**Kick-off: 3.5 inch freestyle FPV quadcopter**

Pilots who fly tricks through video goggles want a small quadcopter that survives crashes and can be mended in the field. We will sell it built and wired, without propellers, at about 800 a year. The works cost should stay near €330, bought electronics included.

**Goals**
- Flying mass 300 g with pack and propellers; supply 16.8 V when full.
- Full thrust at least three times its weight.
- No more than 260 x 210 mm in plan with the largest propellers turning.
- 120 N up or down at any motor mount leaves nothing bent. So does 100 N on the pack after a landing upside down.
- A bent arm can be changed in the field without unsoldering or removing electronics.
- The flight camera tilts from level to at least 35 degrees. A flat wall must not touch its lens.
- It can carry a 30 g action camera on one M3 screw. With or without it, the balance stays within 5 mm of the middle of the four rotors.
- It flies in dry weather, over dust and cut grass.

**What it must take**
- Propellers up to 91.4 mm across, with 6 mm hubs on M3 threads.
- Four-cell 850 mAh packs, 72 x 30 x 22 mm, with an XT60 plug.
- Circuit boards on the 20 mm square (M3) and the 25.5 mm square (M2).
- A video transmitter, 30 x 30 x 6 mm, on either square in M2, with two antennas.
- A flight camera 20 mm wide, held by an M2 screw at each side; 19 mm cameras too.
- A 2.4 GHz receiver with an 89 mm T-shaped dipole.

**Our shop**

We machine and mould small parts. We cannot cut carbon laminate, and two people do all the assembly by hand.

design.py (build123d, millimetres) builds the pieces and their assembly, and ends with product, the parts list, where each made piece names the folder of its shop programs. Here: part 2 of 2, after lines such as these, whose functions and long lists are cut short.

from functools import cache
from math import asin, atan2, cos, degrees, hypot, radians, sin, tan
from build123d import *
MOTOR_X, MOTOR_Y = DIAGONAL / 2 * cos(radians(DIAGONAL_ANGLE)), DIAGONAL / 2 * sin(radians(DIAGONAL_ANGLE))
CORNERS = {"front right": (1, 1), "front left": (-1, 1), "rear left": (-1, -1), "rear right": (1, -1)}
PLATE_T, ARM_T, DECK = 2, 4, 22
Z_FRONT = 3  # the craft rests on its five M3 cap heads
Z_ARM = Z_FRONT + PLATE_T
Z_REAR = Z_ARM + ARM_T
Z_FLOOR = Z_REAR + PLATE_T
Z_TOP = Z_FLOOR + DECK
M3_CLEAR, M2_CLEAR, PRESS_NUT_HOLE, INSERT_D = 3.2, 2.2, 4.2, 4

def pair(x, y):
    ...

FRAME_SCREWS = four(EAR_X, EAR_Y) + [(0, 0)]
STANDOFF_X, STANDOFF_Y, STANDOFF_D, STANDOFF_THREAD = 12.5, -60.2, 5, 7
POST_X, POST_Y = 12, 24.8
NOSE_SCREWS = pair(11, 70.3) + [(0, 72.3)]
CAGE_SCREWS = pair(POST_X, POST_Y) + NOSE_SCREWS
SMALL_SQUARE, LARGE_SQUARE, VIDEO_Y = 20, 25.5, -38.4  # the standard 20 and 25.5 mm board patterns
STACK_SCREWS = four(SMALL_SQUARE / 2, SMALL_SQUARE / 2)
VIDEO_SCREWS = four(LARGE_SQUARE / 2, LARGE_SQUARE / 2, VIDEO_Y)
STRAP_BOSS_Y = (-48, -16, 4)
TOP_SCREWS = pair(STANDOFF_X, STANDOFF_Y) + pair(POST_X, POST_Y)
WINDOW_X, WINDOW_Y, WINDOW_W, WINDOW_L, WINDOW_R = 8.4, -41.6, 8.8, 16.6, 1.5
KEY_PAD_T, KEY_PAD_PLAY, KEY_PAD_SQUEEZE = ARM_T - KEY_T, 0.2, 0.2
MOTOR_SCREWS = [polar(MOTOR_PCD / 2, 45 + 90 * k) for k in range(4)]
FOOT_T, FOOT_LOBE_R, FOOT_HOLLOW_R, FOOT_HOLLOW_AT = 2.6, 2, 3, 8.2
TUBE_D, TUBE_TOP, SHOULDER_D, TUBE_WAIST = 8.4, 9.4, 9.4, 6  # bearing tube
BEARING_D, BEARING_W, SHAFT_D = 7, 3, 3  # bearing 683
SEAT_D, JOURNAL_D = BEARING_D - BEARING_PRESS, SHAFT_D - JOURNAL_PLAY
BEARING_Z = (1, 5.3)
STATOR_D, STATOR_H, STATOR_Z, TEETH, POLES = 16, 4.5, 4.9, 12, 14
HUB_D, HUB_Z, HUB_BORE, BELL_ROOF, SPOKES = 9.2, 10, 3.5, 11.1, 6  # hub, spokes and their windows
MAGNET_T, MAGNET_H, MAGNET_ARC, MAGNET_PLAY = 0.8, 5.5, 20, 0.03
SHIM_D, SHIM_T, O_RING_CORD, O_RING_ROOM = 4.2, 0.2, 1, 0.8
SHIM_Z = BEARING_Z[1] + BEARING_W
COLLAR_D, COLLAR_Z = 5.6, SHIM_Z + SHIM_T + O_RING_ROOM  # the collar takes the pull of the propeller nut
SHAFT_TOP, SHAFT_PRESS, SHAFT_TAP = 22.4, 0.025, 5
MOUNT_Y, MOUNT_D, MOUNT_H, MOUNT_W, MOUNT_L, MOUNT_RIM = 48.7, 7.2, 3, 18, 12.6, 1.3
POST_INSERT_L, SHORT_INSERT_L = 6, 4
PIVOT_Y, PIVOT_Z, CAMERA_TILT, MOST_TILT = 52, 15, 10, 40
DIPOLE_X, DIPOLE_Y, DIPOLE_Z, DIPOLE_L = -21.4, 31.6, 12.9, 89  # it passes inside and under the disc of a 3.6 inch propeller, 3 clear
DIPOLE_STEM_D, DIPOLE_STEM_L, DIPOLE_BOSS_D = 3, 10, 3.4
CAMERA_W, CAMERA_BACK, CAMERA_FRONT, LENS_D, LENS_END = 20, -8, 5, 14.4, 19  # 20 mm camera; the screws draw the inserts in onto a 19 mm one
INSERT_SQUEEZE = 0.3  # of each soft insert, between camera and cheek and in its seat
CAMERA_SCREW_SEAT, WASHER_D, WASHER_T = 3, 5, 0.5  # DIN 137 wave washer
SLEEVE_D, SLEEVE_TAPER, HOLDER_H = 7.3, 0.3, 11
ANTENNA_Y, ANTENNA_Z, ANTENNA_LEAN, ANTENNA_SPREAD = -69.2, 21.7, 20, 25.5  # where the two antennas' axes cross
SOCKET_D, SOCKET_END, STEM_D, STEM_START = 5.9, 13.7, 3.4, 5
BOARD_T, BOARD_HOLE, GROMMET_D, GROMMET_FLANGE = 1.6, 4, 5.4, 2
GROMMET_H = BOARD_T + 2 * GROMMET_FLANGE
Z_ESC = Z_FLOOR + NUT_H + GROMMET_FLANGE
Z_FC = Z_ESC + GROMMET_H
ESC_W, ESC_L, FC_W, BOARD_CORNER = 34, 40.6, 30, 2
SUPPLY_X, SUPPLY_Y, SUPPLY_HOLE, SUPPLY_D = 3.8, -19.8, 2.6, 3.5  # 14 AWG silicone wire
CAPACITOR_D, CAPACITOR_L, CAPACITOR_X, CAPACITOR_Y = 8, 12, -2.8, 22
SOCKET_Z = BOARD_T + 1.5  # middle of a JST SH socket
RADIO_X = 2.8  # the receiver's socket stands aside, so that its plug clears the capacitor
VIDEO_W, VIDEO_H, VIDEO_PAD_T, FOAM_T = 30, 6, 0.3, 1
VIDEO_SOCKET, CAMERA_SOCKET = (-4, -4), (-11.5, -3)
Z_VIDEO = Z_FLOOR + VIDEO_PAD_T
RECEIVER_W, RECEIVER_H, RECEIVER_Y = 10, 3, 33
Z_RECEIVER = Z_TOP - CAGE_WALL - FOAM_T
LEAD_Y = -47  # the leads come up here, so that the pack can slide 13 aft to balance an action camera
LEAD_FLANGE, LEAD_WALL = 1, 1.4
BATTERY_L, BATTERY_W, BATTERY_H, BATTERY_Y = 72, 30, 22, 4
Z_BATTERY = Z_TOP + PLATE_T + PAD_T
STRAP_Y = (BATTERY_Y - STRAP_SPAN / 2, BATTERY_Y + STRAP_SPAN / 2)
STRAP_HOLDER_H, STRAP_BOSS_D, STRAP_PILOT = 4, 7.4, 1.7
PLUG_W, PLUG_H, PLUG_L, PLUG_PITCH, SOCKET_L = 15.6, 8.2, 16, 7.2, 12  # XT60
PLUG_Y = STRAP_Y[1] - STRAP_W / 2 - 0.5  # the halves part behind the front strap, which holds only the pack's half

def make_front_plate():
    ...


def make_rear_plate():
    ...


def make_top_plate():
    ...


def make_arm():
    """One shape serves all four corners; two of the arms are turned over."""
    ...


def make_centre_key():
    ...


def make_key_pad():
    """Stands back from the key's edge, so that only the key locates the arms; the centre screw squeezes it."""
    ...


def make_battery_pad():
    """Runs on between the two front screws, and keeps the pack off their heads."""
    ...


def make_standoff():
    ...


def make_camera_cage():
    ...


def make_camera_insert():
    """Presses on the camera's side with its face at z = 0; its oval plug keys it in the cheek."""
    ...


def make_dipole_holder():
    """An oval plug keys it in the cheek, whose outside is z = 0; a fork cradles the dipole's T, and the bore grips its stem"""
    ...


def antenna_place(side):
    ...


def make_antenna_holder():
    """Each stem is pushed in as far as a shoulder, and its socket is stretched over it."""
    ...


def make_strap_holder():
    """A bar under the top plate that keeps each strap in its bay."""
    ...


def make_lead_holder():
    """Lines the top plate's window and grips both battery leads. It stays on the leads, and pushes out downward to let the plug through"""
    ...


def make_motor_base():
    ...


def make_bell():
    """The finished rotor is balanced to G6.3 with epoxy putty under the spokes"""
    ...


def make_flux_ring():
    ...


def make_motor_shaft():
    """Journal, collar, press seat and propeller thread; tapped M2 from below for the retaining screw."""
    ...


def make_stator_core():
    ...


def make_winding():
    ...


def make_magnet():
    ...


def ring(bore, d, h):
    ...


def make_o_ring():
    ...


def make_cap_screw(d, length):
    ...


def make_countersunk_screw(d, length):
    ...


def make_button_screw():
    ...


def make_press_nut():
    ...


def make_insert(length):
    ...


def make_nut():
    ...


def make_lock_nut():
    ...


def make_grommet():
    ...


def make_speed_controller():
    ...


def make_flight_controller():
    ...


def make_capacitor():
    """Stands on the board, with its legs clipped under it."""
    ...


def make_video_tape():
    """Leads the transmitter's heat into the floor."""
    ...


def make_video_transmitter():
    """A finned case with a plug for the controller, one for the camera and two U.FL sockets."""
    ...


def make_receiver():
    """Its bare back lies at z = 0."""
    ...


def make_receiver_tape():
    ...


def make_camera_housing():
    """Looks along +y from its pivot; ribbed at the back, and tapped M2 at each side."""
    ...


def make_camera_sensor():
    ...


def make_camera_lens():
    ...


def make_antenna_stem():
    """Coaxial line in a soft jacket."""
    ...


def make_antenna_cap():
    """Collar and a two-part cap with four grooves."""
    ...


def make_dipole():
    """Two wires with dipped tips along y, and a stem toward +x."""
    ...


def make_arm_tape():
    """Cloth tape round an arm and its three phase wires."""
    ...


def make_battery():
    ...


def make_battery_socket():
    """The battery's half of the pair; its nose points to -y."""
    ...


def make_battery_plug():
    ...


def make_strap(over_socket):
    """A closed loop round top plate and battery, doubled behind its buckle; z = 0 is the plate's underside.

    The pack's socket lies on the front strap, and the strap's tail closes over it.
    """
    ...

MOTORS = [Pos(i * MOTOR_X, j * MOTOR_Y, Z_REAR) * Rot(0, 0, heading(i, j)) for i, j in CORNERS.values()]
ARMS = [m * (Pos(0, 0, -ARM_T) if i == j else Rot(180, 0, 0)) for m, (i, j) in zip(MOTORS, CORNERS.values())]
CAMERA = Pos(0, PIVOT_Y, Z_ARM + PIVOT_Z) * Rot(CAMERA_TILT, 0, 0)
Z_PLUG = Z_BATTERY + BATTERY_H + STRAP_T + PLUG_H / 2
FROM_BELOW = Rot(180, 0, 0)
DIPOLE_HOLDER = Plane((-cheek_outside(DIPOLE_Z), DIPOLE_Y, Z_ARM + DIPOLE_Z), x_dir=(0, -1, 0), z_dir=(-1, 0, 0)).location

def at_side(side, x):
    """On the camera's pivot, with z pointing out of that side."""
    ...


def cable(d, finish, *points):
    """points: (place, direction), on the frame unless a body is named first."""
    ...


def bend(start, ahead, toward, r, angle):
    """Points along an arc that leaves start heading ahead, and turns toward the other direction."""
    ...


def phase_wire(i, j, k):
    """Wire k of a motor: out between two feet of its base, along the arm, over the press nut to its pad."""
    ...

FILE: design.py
def battery_leads(i, finish):
    """One pole: from its land, back over the video transmitter, up through the lead holder and over the pack to the plug; and from the socket into the pack."""
    r, pole, x = 3 * SUPPLY_D, i * PLUG_PITCH / 2, WINDOW_X + i * SUPPLY_D / 2
    rear, top = BATTERY_Y - BATTERY_L / 2, Z_BATTERY + BATTERY_H
    return [
        cable(SUPPLY_D, finish, ((i * SUPPLY_X, SUPPLY_Y, Z_ESC + BOARD_T + SUPPLY_D / 2), (0.1, -1, 0.15)),
              ((x - 3.3 + 0.6 * i, LEAD_Y + r, Z_TOP - 1 - r), (0.4, -1, 0.1)), ((x - 0.7, LEAD_Y + 0.3 * r, Z_TOP - 1 - 0.7 * r), (0.28, -1, 1)),
              ((x, LEAD_Y, Z_TOP - 1), (0, 0, 1)), *bend((x, LEAD_Y, Z_BATTERY - 1.5), (0, 0, 1), (-0.2, 0.98, 0), r, 45),
              ((pole + 2.8, rear - 0.7, top + 0.8), (-0.16, 0.66, 0.75)), ((pole + 1, rear + 9, top + 4.7), (-0.15, 1, 0.08)), ((pole, PLUG_Y - PLUG_L, Z_PLUG), (0, 1, 0))),
        cable(SUPPLY_D, finish, ((pole, PLUG_Y + SOCKET_L, Z_PLUG), (0, 1, 0)), *bend((pole, PLUG_Y + SOCKET_L + 3, Z_PLUG), (0, 1, 0), (0, 0, -1), r, 45),
              ((pole, PLUG_Y + SOCKET_L + 12.2, top), (0, 1, -1))),
    ]


def antenna_lead(i):
    start = antenna_place(i) * Pos(0, 0, STEM_START)
    return cable(1.1, "black rubber", (tuple(start.position), tuple(-Plane(start).z_dir)), ((i * 0.8, ANTENNA_Y + 1.5, ANTENNA_Z + 0.6), (0, 1, -0.6)),
                 ((i * 6, VIDEO_Y - 13.5, Z_VIDEO + VIDEO_H + 1.2), (0, 1, 0)))


if __name__ == "__main__":
    arm, tape, standoff, insert = make_arm(), make_arm_tape(), make_standoff(), make_camera_insert()
    base, core, winding, bell, flux_ring, magnet, shaft = make_motor_base(), make_stator_core(), make_winding(), make_bell(), make_flux_ring(), make_magnet(), make_motor_shaft()
    inner, outer, shim = ring(SHAFT_D, 4.3, BEARING_W), ring(4.6, BEARING_D, BEARING_W), ring(SHAFT_D + 0.05, SHIM_D, SHIM_T)
    frame_screw, motor_screw, camera_screw, bell_screw = make_cap_screw(3, 10), make_cap_screw(2, 7), make_cap_screw(2, 6), make_cap_screw(2, 4)
    button, stack_screw, holder_screw, video_screw = make_button_screw(), make_countersunk_screw(3, 22), make_countersunk_screw(2, 6), make_cap_screw(2, 8)
    press_nut, nut, lock_nut, long_insert, short_insert = make_press_nut(), make_nut(), make_lock_nut(), make_insert(POST_INSERT_L), make_insert(SHORT_INSERT_L)
    grommet, wave_washer, o_ring = make_grommet(), ring(M2_CLEAR, WASHER_D, WASHER_T), make_o_ring()
    antenna_stem, antenna_cap = make_antenna_stem(), make_antenna_cap()

    assembly = Compound(children=[
        Pos(0, 0, Z_FRONT) * make_front_plate(),  # Front plate-1
        Pos(0, 0, Z_REAR) * make_rear_plate(),  # Rear plate-1
        Pos(0, 0, Z_TOP) * make_top_plate(),  # Top plate-1
        *[place * arm for place in ARMS],  # Arm
        Pos(0, 0, Z_ARM) * make_key_pad(),  # Key pad-1
        Pos(0, 0, Z_ARM + KEY_PAD_T) * make_centre_key(),  # Centre key-1
        *[Pos(*p, Z_FLOOR) * press_nut for p in FRAME_SCREWS],  # Press nut
        *[Pos(*p, Z_FRONT) * FROM_BELOW * frame_screw for p in FRAME_SCREWS],  # Frame screw
        *[Pos(*p, Z_FLOOR) * standoff for p in pair(STANDOFF_X, STANDOFF_Y)],  # Standoff
        *[Pos(*p, Z_REAR) * FROM_BELOW * button for p in pair(STANDOFF_X, STANDOFF_Y)],  # Button screw
        *[Pos(*p, Z_FRONT) * FROM_BELOW * button for p in CAGE_SCREWS],  # Button screw
        *[Pos(*p, Z_TOP + PLATE_T) * button for p in TOP_SCREWS],  # Button screw
        *[m * Pos(0, 0, -ARM_T) * tape for m in MOTORS],  # Arm tape
        *[m * base for m in MOTORS],  # Motor base
        *[m * core for m in MOTORS],  # Stator core
        *[m * winding for m in MOTORS],  # Stator winding
        *[m * Pos(0, 0, z) * outer for m in MOTORS for z in BEARING_Z],  # Bearing outer
        *[m * Pos(0, 0, z) * inner for m in MOTORS for z in BEARING_Z],  # Bearing inner
        *[m * bell for m in MOTORS],  # Bell
        *[m * flux_ring for m in MOTORS],  # Flux ring
        *[m * Rot(0, 0, 360 * k / POLES - MAGNET_ARC / 2) * magnet for m in MOTORS for k in range(POLES)],  # Magnet
        *[m * shaft for m in MOTORS],  # Motor shaft
        *[m * Pos(0, 0, SHIM_Z) * shim for m in MOTORS],  # Shim
        *[m * Pos(0, 0, COLLAR_Z - O_RING_ROOM / 2) * o_ring for m in MOTORS],  # O-ring
        *[m * Pos(0, 0, BEARING_Z[0]) * FROM_BELOW * bell_screw for m in MOTORS],  # Bell screw
        *[m * Pos(*p, -ARM_T) * FROM_BELOW * motor_screw for m in MOTORS for p in MOTOR_SCREWS],  # Motor screw
        Pos(0, 0, Z_ARM) * make_camera_cage(),  # Camera cage-1
        *[Pos(*p, Z_ARM) * FROM_BELOW * long_insert for p in pair(POST_X, POST_Y)],  # Long insert
        *[Pos(*p, Z_TOP) * long_insert for p in pair(POST_X, POST_Y)],  # Long insert
        *[Pos(*p, Z_ARM) * FROM_BELOW * short_insert for p in NOSE_SCREWS],  # Short insert
        Pos(0, MOUNT_Y, Z_TOP + MOUNT_H) * short_insert,  # Short insert-4
        *[at_side(i, CAMERA_W / 2 - INSERT_SQUEEZE) * insert for i in (1, -1)],  # Camera insert
        CAMERA * make_camera_housing(),  # Camera housing-1
        CAMERA * make_camera_sensor(),  # Camera sensor-1
        CAMERA * make_camera_lens(),  # Camera lens-1
        *[at_side(i, CAMERA_W / 2 + CAMERA_SCREW_SEAT) * wave_washer for i in (1, -1)],  # Wave washer
        *[at_side(i, CAMERA_W / 2 + CAMERA_SCREW_SEAT + WASHER_T) * camera_screw for i in (1, -1)],  # Camera screw
        DIPOLE_HOLDER * make_dipole_holder(),  # Dipole holder-1
        Pos(DIPOLE_X, DIPOLE_Y, Z_ARM + DIPOLE_Z) * make_dipole(),  # Dipole-1
        Pos(0, RECEIVER_Y, Z_RECEIVER) * make_receiver_tape(),  # Receiver tape-1
        Pos(0, RECEIVER_Y, Z_RECEIVER) * make_receiver(),  # Receiver-1
        *[Pos(*p, Z_REAR) * FROM_BELOW * stack_screw for p in STACK_SCREWS],  # Stack screw
        *[Pos(*p, Z_FLOOR) * nut for p in STACK_SCREWS],  # Stack nut
        Pos(CAPACITOR_X, CAPACITOR_Y, Z_ESC + BOARD_T) * make_capacitor(),  # Capacitor-1
        *[Pos(*p, z - GROMMET_FLANGE) * grommet for z in (Z_ESC, Z_FC) for p in STACK_SCREWS],  # Grommet
        Pos(0, 0, Z_ESC) * make_speed_controller(),  # Speed controller-1
        Pos(0, 0, Z_FC) * make_flight_controller(),  # Flight controller-1
        *[Pos(*p, Z_FC + BOARD_T + GROMMET_FLANGE) * lock_nut for p in STACK_SCREWS],  # Lock nut
        Pos(0, VIDEO_Y, Z_FLOOR) * make_video_tape(),  # Video tape-1
        Pos(0, VIDEO_Y, Z_VIDEO) * make_video_transmitter(),  # Video transmitter-1
        *[Pos(*p, Z_VIDEO + VIDEO_H) * video_screw for p in VIDEO_SCREWS],  # Video screw
        Pos(0, 0, Z_TOP - HOLDER_H) * make_antenna_holder(),  # Antenna holder-1
        *[antenna_place(i) * antenna_stem for i in (1, -1)],  # Antenna stem
        *[antenna_place(i) * antenna_cap for i in (1, -1)],  # Antenna cap
        Pos(0, 0, Z_TOP - STRAP_HOLDER_H) * make_strap_holder(),  # Strap holder-1
        *[Pos(0, y, Z_TOP + PLATE_T) * holder_screw for y in STRAP_BOSS_Y],  # Holder screw
        Pos(WINDOW_X, WINDOW_Y, Z_TOP - LEAD_FLANGE) * make_lead_holder(),  # Lead holder-1
        Pos(0, 0, Z_TOP + PLATE_T) * make_battery_pad(),  # Battery pad-1
        Pos(0, BATTERY_Y, Z_BATTERY) * make_battery(),  # Battery-1
        Pos(0, PLUG_Y, Z_PLUG) * make_battery_socket(),  # Battery socket-1
        Pos(0, PLUG_Y, Z_PLUG) * make_battery_plug(),  # Battery plug-1
        Pos(0, STRAP_Y[0], Z_TOP) * make_strap(False),  # Rear strap-1
        Pos(0, STRAP_Y[1], Z_TOP) * make_strap(True),  # Front strap-1
    ])

    def copies(name, first, last):
        return [f"{name}-{k}" for k in range(first, last + 1)]

    def of_motor(name, n, each):
        return copies(name, (n - 1) * each + 1, n * each)

    def made(name, material, finish, **more):
        return {name: {"folder": name.lower().replace(" ", "_"), "material": material, "finish": finish, **more}}

    def bought(name, what, finish, material, grams, **more):
        return {name: {"bought": what, "finish": finish, "material": material, "grams": grams, **more}}

    def thread(male, d, start, end, pitch=None):
        return {"male": male, "d": d, "pitch": pitch or {2: 0.4, 3: 0.5}[d], "from": start, "to": end}

    def put(names, way, travel):
        return {"put": [names] if isinstance(names, str) else names, "from": list(way), "travel": travel}

    ABOVE, BELOW, NUMBERS = (0, 0, 1), (0, 0, -1), range(1, 5)
    FRAME, SOFT = ("aluminium 7075-T6", "#555964 anodised"), ("TPU", "black plastic")
    STATOR, CAMERA_UNIT = "wound stator 1604.5, 12 slots, 3650 rpm/V, 16.8 V 13 A", "HD flight camera 20 mm, 5 V 1 W"
    PACK, ANTENNA = "LiPo battery 4S 14.8 V 850 mAh 75C with XT60 lead", "5.8 GHz circular antenna with U.FL lead"

    def motor_steps(n):
        """The rotor is spun and balanced once its glue has set, before it goes onto the base"""
        return [
            {"group": f"bell {n}", "steps": [{"put": [f"Bell-{n}"]}, put(f"Motor shaft-{n}", BELOW, 25), put(f"Flux ring-{n}", BELOW, 20),
                                             put(of_motor("Magnet", n, POLES), BELOW, 20), put(f"O-ring-{n}", BELOW, 15), put(f"Shim-{n}", BELOW, 15)]},
            {"group": f"motor {n}", "steps": [{"put": [f"Motor base-{n}"]}, put([f"Bearing outer-{2 * n - 1}", f"Bearing inner-{2 * n - 1}"], BELOW, 10),
                                              put([f"Bearing outer-{2 * n}", f"Bearing inner-{2 * n}"], ABOVE, 10), put([f"Stator core-{n}", f"Stator winding-{n}"], ABOVE, 15),
                                              put(f"@bell {n}", ABOVE, 20), put(f"Bell screw-{n}", BELOW, 12)]},
            put(f"@motor {n}", ABOVE, 20), put(of_motor("Motor screw", n, 4), BELOW, 12),
        ]

    def board_steps(group, name, first, *more):
        return [{"group": group, "steps": [{"put": [name]}, *more, put(copies("Grommet", first, first + 3), ABOVE, 10)]}, put(f"@{group}", ABOVE, 25)]

    product = {
        "name": "3.5 inch FPV quadcopter",
        "yearly": 800,
        "pieces": {
            **made("Front plate", *FRAME), **made("Top plate", *FRAME), **made("Arm", *FRAME), **made("Centre key", *FRAME),
            **made("Rear plate", *FRAME, threads=[thread(False, 2, [*p, 0], [*p, PLATE_T]) for p in VIDEO_SCREWS]),
            **made("Key pad", "TPU", "#e8362e plastic"), **made("Camera insert", "TPU", "black rubber"),
            **made("Antenna holder", *SOFT), **made("Dipole holder", *SOFT), **made("Lead holder", *SOFT), **made("Strap holder", *SOFT),
            **made("Camera cage", "PA6", "#34363b plastic"),
            **made("Battery pad", "rubber", "black rubber"),
            **made("Standoff", "aluminium 7075-T6", "#1f2025 anodised", threads=[thread(False, 3, [0, 0, 0], [0, 0, STANDOFF_THREAD]), thread(False, 3, [0, 0, DECK], [0, 0, DECK - STANDOFF_THREAD])]),
            **made("Motor base", "aluminium 6061-T6", "aluminium", threads=[thread(False, 2, [*p, 0], [*p, FOOT_T]) for p in MOTOR_SCREWS]),
            **made("Bell", "aluminium 7075-T6", "aluminium"),
            **made("Flux ring", "mild steel S235", "nickel"),
            **made("Motor shaft", "stainless steel 420", "stainless steel"),
            **made("Speed controller", "FR4", "black plastic"), **made("Flight controller", "FR4", "black plastic"),
            "Frame screw": {"bought": "ISO4762 M3x10", "finish": "nickel"}, "Button screw": {"bought": "ISO7380 M3x8", "finish": "nickel"},
            "Stack screw": {"bought": "ISO10642 M3x22", "finish": "nickel"}, "Camera screw": {"bought": "ISO4762 M2x6", "finish": "nickel"},
            **bought("Motor screw", "socket cap screw M2 x 7, grade 12.9, with thread-lock patch", "nickel", "steel", 0.33, threads=[thread(True, 2, [0, 0, 0], [0, 0, -7])]),
            **bought("Bell screw", "socket cap screw M2 x 4, grade 12.9, with thread-lock patch", "blackened steel", "steel", 0.25, threads=[thread(True, 2, [0, 0, 0], [0, 0, -4])]),
            "Press nut": {"bought": "CLINCH M3"}, "Stack nut": {"bought": "ISO4032 M3"}, "Lock nut": {"bought": "ISO10511 M3", "finish": "stainless steel"},
            "Wave washer": {"bought": "DIN137 M2"}, "Video screw": {"bought": "ISO4762 M2x8", "finish": "blackened steel"},
            "O-ring": {"bought": f"ORING {SHAFT_D}x{O_RING_CORD}", "material": "silicone"},
            "Long insert": {"bought": f"INSERT M3x{POST_INSERT_L}"}, "Short insert": {"bought": f"INSERT M3x{SHORT_INSERT_L}"},
            "Bearing inner": {"bought": "BEARING 683"}, "Bearing outer": {"bought": "BEARING 683"},
            **bought("Holder screw", "countersunk thread-forming screw M2 x 6", "blackened steel", "steel", 0.2, threads=[thread(True, 2, [0, 0, -1.3], [0, 0, -6], -0.4)]),
            **bought("Shim", "shim washer 3 x 4.2 x 0.2", "brass", "brass", 0.01),
            **bought("Stator core", STATOR, "#2c332f paint", "steel", 3.2), **bought("Stator winding", STATOR, "copper", "copper", 2),
            **bought("Magnet", "arc magnet N52SH 3.2 x 5.5 x 0.8", "nickel", "neodymium", 0.1),
            **bought("Arm tape", "cloth harness tape 19 mm", "black fabric", "fabric", 0.4),
            **bought("Grommet", "silicone damping grommet M3 for a 4 mm hole", "#4a6fd0 rubber", "silicone", 0.1),
            **bought("Capacitor", "low-ESR electrolytic capacitor 470 uF 25 V, 8 x 12", "#1d2433 plastic", "aluminium", 1.1),
            **bought("Video transmitter", "HD video transmitter 5.8 GHz, 7 to 26 V 6 W", "#2b2d31 paint", "aluminium", 13),
            **bought("Video tape", "thermally conductive tape 0.3 mm, 30 x 30", "black rubber", "silicone", 0.5),
            **bought("Receiver tape", "double-sided foam tape 1 mm, square", "black foam", "foam", 0.05),
            **bought("Antenna stem", ANTENNA, "#2e2f34 plastic", "TPE", 0.8), **bought("Antenna cap", ANTENNA, "#2e2f34 plastic", "ABS", 1.8),
            **bought("Receiver", "2.4 GHz radio receiver 10 x 10, 5 V 0.3 W", "#1f5a35 plastic", "FR4", 0.5),
            **bought("Dipole", "receiver T dipole antenna with U.FL lead", "black plastic", "PVC", 1.2),
            **bought("Camera housing", CAMERA_UNIT, "#26282c paint", "aluminium", 4.2, threads=[thread(False, 2, [i * CAMERA_W / 2, 0, 0], [i * (CAMERA_W / 2 - 3), 0, 0]) for i in (1, -1)]),
            **bought("Camera sensor", CAMERA_UNIT, "#1f5a35 plastic", "FR4", 0.8), **bought("Camera lens", CAMERA_UNIT, "#0c0d12 plastic", "glass", 3.5),
            **bought("Battery", PACK, "#3d4148 plastic", "lithium polymer", 96), **bought("Battery socket", PACK, "#f2c21a plastic", "PA6", 3.3),
            **bought("Battery plug", "XT60 plug, 30 A steady and 60 A in bursts", "#f2c21a plastic", "PA6", 3.4),
            **bought("Rear strap", "battery strap 10 x 150, nylon and aramid webbing", "black fabric", "fabric", 1.6),
            **bought("Front strap", "battery strap 10 x 180, nylon and aramid webbing", "black fabric", "fabric", 1.7),
        },
        "bodies": {
            "frame": ["Front plate-1"],
            **{f"{corner} rotor": [f"{name}-{n}" for name in ("Bell", "Flux ring", "Motor shaft", "O-ring", "Shim", "Bell screw")] + of_motor("Magnet", n, POLES) + of_motor("Bearing inner", n, 2)
               for n, corner in zip(NUMBERS, CORNERS)},
            "camera": ["Camera housing-1", "Camera sensor-1", "Camera lens-1", "Camera screw-1", "Camera screw-2", "Wave washer-1", "Wave washer-2"],
        },
        # The frame's M3 screws and the stack nuts are set with medium threadlocker, which is not listed as a join
        "joins": [
            *[[nut, "Rear plate-1", "press"] for nut in copies("Press nut", 1, 5)],
            # The knurled inserts are melted in, not pressed cold
            *[[brass, "Camera cage-1", "press"] for brass in copies("Long insert", 1, 4) + copies("Short insert", 1, 4)],
            *[join for n in NUMBERS for join in (
                [f"Arm tape-{n}", f"Arm-{n}", "glue"], [f"Stator core-{n}", f"Motor base-{n}", "glue"], [f"Motor shaft-{n}", f"Bell-{n}", "press"], [f"Flux ring-{n}", f"Bell-{n}", "glue"],
                *[[race, f"Motor base-{n}", "press"] for race in of_motor("Bearing outer", n, 2)],
                *[[pole, f"Flux ring-{n}", "glue"] for pole in of_motor("Magnet", n, POLES)])],
            *[join for n in (1, 2) for join in (["Antenna holder-1", f"Standoff-{n}", "press"], [f"Antenna stem-{n}", "Antenna holder-1", "press"])],
            ["Video tape-1", "Rear plate-1", "glue"], ["Capacitor-1", "Speed controller-1", "solder"], ["Lead holder-1", "Top plate-1", "press"],
            ["Dipole holder-1", "Camera cage-1", "press"], ["Dipole-1", "Dipole holder-1", "press"],
            ["Receiver tape-1", "Camera cage-1", "glue"], ["Receiver-1", "Receiver tape-1", "glue"], ["Battery pad-1", "Top plate-1", "glue"],
            # The plug holds by its sprung contacts, and the straps close by hook and loop
            ["Battery plug-1", "Battery socket-1", "press"],
            *[[strap, held, "tie"] for strap in ("Rear strap-1", "Front strap-1") for held in ("Top plate-1", "Battery-1")], ["Front strap-1", "Battery socket-1", "tie"],
        ],
        "joints": [
            *[{"name": f"{corner} motor", "type": "hinge", "on": "frame", "moves": f"{corner} rotor", "at": [i * MOTOR_X, j * MOTOR_Y, Z_REAR + TUBE_TOP / 2], "axis": [0, 0, 1]}
              for corner, (i, j) in CORNERS.items()],
            {"name": "camera tilt", "type": "hinge", "on": "frame", "moves": "camera", "at": [0, PIVOT_Y, Z_ARM + PIVOT_Z], "axis": [1, 0, 0],
             "range": [-CAMERA_TILT, MOST_TILT - CAMERA_TILT], "holds_by": ["Camera insert-1", "Camera housing-1"]},
        ],
        "stops": [{"joint": "camera tilt", "at": MOST_TILT - CAMERA_TILT, "between": ["Camera lens-1", "Camera cage-1"]},
                  {"joint": "camera tilt", "at": -CAMERA_TILT, "between": ["Camera housing-1", "Camera cage-1"]}],
        # Direct drive at 2.6 mN m/A: 7 A steady, 13 A for two seconds of full throttle; 3650 rpm/V on 16.8 V unloaded.
        "drives": [{"joint": f"{corner} motor", "by": [f"Stator core-{n}", f"Bell-{n}"], "rated": 0.018, "peak": 0.034, "speed": round(3650 * 16.8 * 6), "brake": False}
                   for n, corner in zip(NUMBERS, CORNERS)],
        "tools": [{"on": "Camera cage-1", "at": [0, MOUNT_Y, Z_TOP + MOUNT_H], "payload_kg": 0.03}],
        "balances": True,  # it flies once four 3.5 inch propellers and their M3 lock nuts are on the shafts
        # Rails and what they feed:
        #   battery, 16.8 V, 28 A steady and 52 A in bursts: XT60 and two 14 AWG leads to J1 of the speed controller; the capacitor and a suppressor diode lie across its bridges
        #   motors, 13 A each at most: bridges M1 to M4 of the speed controller, three 24 AWG wires each; back-EMF on the same wires stands for an encoder
        #   battery, 0.6 A through the 1 A fuse F1: flat eight-way lead to J1 of the flight controller, with four DShot lines and the current signal
        #   battery, 0.5 A: flat six-way lead from J2 of the flight controller to the video transmitter, which feeds the camera through its own cable
        #   9 V, 0.02 A: regulator of the speed controller, for its four gate drivers
        #   5 V, 0.8 A: step-down converter of the flight controller, or USB, each through a diode; four-way lead from J3 to the receiver
        #   3.3 V: one regulator on each board, for the processors and the gyroscope
        #   stop: disarming by radio, or a lost link, ends the DShot signal; the XT60 plug is the main switch
        #   pack: as on all such craft it has no fuse or protection board, and is charged elsewhere; the flight controller watches its voltage and current
        "cables": [
            *[phase_wire(i, j, k) for i, j in CORNERS.values() for k in range(3)],
            *battery_leads(1, "red rubber"), *battery_leads(-1, "black rubber"),
            antenna_lead(1), antenna_lead(-1),
            cable(0.8, "white rubber", ((ESC_W / 2, 0, Z_ESC + SOCKET_Z), (1, 0, 0)), *bend((ESC_W / 2 + 1, 0, Z_ESC + SOCKET_Z), (1, 0, 0), (0, 0, 1), GROMMET_H / 2, 180),
                  ((FC_W / 2, 0, Z_FC + SOCKET_Z), (-1, 0, 0))),
            cable(0.8, "grey rubber", ((0, -FC_W / 2, Z_FC + SOCKET_Z), (0, -1, 0)), ((-2, -27, Z_FC + SOCKET_Z), (-0.25, -1, -0.15)),
                  ((VIDEO_SOCKET[0], VIDEO_Y + VIDEO_SOCKET[1] + 2.25, Z_VIDEO + VIDEO_H + 1.4), (0, -1, 0))),
            *[cable(0.8, f"{colour} rubber", ((RADIO_X + 1.5 - k, FC_W / 2, Z_FC + SOCKET_Z), (0, 1, 0)), ((RADIO_X + 2.1 - k, CAPACITOR_Y, Z_FC + SOCKET_Z), (0, 1, 0.1)),
                    ((4.2 - 1.2 * k, RECEIVER_Y - 3.5, Z_RECEIVER - 1.4), (0, 1, 0.4)))
              for k, colour in enumerate(("red", "black", "white", "yellow"))],
            cable(1.1, "black rubber", ((-3, RECEIVER_Y + 3, Z_RECEIVER - RECEIVER_H), (0, 0.1, -1)), ((DIPOLE_X + DIPOLE_STEM_L, DIPOLE_Y, Z_ARM + DIPOLE_Z), (-1, 0, 0))),
            cable(1.4, "black rubber", ("camera", tuple((CAMERA * Pos(5.25, CAMERA_BACK - 0.8, 3)).position), tuple(-Plane(CAMERA).y_dir)), ((6.4, 31, 22), (0, -1, 0.15)),
                  ((6.4, 20, 26.4), (-0.1, -1, 0.25)), ((4.5, 10, 27.4), (-0.35, -1, 0)), ((-4.5, -11, 27.4), (-0.35, -1, 0)), ((-10, -28, 23), (-0.25, -1, -0.5)),
                  ((CAMERA_SOCKET[0], VIDEO_Y + CAMERA_SOCKET[1] + 2, Z_VIDEO + VIDEO_H + 1), (0, -1, 0))),
        ],

        "order": [
            {"put": ["Front plate-1"]}, put("Key pad-1", ABOVE, 10), put("Centre key-1", ABOVE, 10),
            *[put(f"Arm-{n}", ABOVE, 10) for n in NUMBERS],
            {"group": "rear floor", "steps": [
                {"put": ["Rear plate-1"]}, put(copies("Press nut", 1, 5), ABOVE, 8), put(copies("Stack screw", 1, 4), BELOW, 25), put(copies("Stack nut", 1, 4), ABOVE, 22),
                put("Video tape-1", ABOVE, 10), put("Video transmitter-1", ABOVE, 10), put(copies("Video screw", 1, 4), ABOVE, 12)]},
            put("@rear floor", ABOVE, 15), put(copies("Frame screw", 1, 4), BELOW, 15), put("Frame screw-5", BELOW, 15),
            put(copies("Standoff", 1, 2), ABOVE, 10), put(copies("Button screw", 1, 2), BELOW, 12),
            *[step for n in NUMBERS for step in motor_steps(n)],
            # Capacitor and battery leads are soldered on the bench; the phase wires once the board is seated, before the flight controller covers it.
            *board_steps("power stage", "Speed controller-1", 1, put("Capacitor-1", ABOVE, 10)),
            {"put": copies("Arm tape", 1, 4), "in_place": "wound"},
            *board_steps("control stage", "Flight controller-1", 5), put(copies("Lock nut", 1, 4), ABOVE, 10),
            put("Antenna holder-1", ABOVE, 15),
            *[put([f"Antenna stem-{n}", f"Antenna cap-{n}"], tuple(Plane(antenna_place(i)).z_dir), 15) for n, i in ((1, 1), (2, -1))],
            {"group": "nose", "steps": [
                {"put": ["Camera cage-1"]}, put(copies("Long insert", 1, 2) + copies("Short insert", 1, 3), BELOW, 10), put(copies("Long insert", 3, 4) + ["Short insert-4"], ABOVE, 10),
                put("Receiver tape-1", BELOW, 30), put("Receiver-1", BELOW, 30),
                {"put": ["Camera insert-1"], "path": [[-6, 0, 0], [0, 0, -25]]}, {"put": ["Camera insert-2"], "path": [[6, 0, 0], [0, 0, -25]]},
                put(["Camera housing-1", "Camera sensor-1", "Camera lens-1"], tuple(Plane(CAMERA).y_dir), 40),
                *[put(f"{name}-{n}", (i, 0, 0), 12) for n, i in ((1, 1), (2, -1)) for name in ("Wave washer", "Camera screw")],
                put("Dipole holder-1", (-1, 0, 0), 8), put("Dipole-1", (-1, 0, 0), 12)]},
            put("@nose", ABOVE, 35), put(copies("Button screw", 3, 7), BELOW, 12),
            {"group": "lid", "steps": [{"put": ["Top plate-1"]}, put("Strap holder-1", BELOW, 10), put(copies("Holder screw", 1, 3), ABOVE, 10),
                                       put("Battery pad-1", ABOVE, 10), put("Lead holder-1", BELOW, 10)]},
            put("@lid", ABOVE, 12), put(copies("Button screw", 8, 11), ABOVE, 12),
            put(["Battery-1", "Battery socket-1"], ABOVE, 15), {"put": ["Rear strap-1", "Front strap-1"], "in_place": "threaded"},
            put("Battery plug-1", (0, -1, 0), 10),
        ],
        "show": [
            {"move": {"camera tilt": MOST_TILT - CAMERA_TILT}, "seconds": 1},
            {"move": {"camera tilt": 15}, "seconds": 0.5},
            {"move": {f"{corner} motor": i * j * 360 for corner, (i, j) in CORNERS.items()}, "seconds": 1.5},
            {"move": {f"{corner} motor": i * j * 3240 for corner, (i, j) in CORNERS.items()}, "seconds": 3, "steady": True},
        ],
        # The motor's fits: both bearing seats, the journal, and the shaft's seat in the hub, which holds against the propeller's lock nut.
        "tolerances": {
            "Motor base": {"features": [{"at": [0, 0, z + BEARING_W / 2], "size": "JS6"} for z in BEARING_Z]},
            "Bell": {"features": [{"at": [0, 0, BELL_ROOF], "size": "H6"}]},
            "Motor shaft": {"features": [{"at": [JOURNAL_D / 2, 0, BEARING_Z[1]], "size": "h5"}, {"at": [(HUB_BORE + SHAFT_PRESS) / 2, 0, BELL_ROOF], "size": "h5"}]},
        },
        "spec": {"grams": 300, "volts": 16.8},
    }
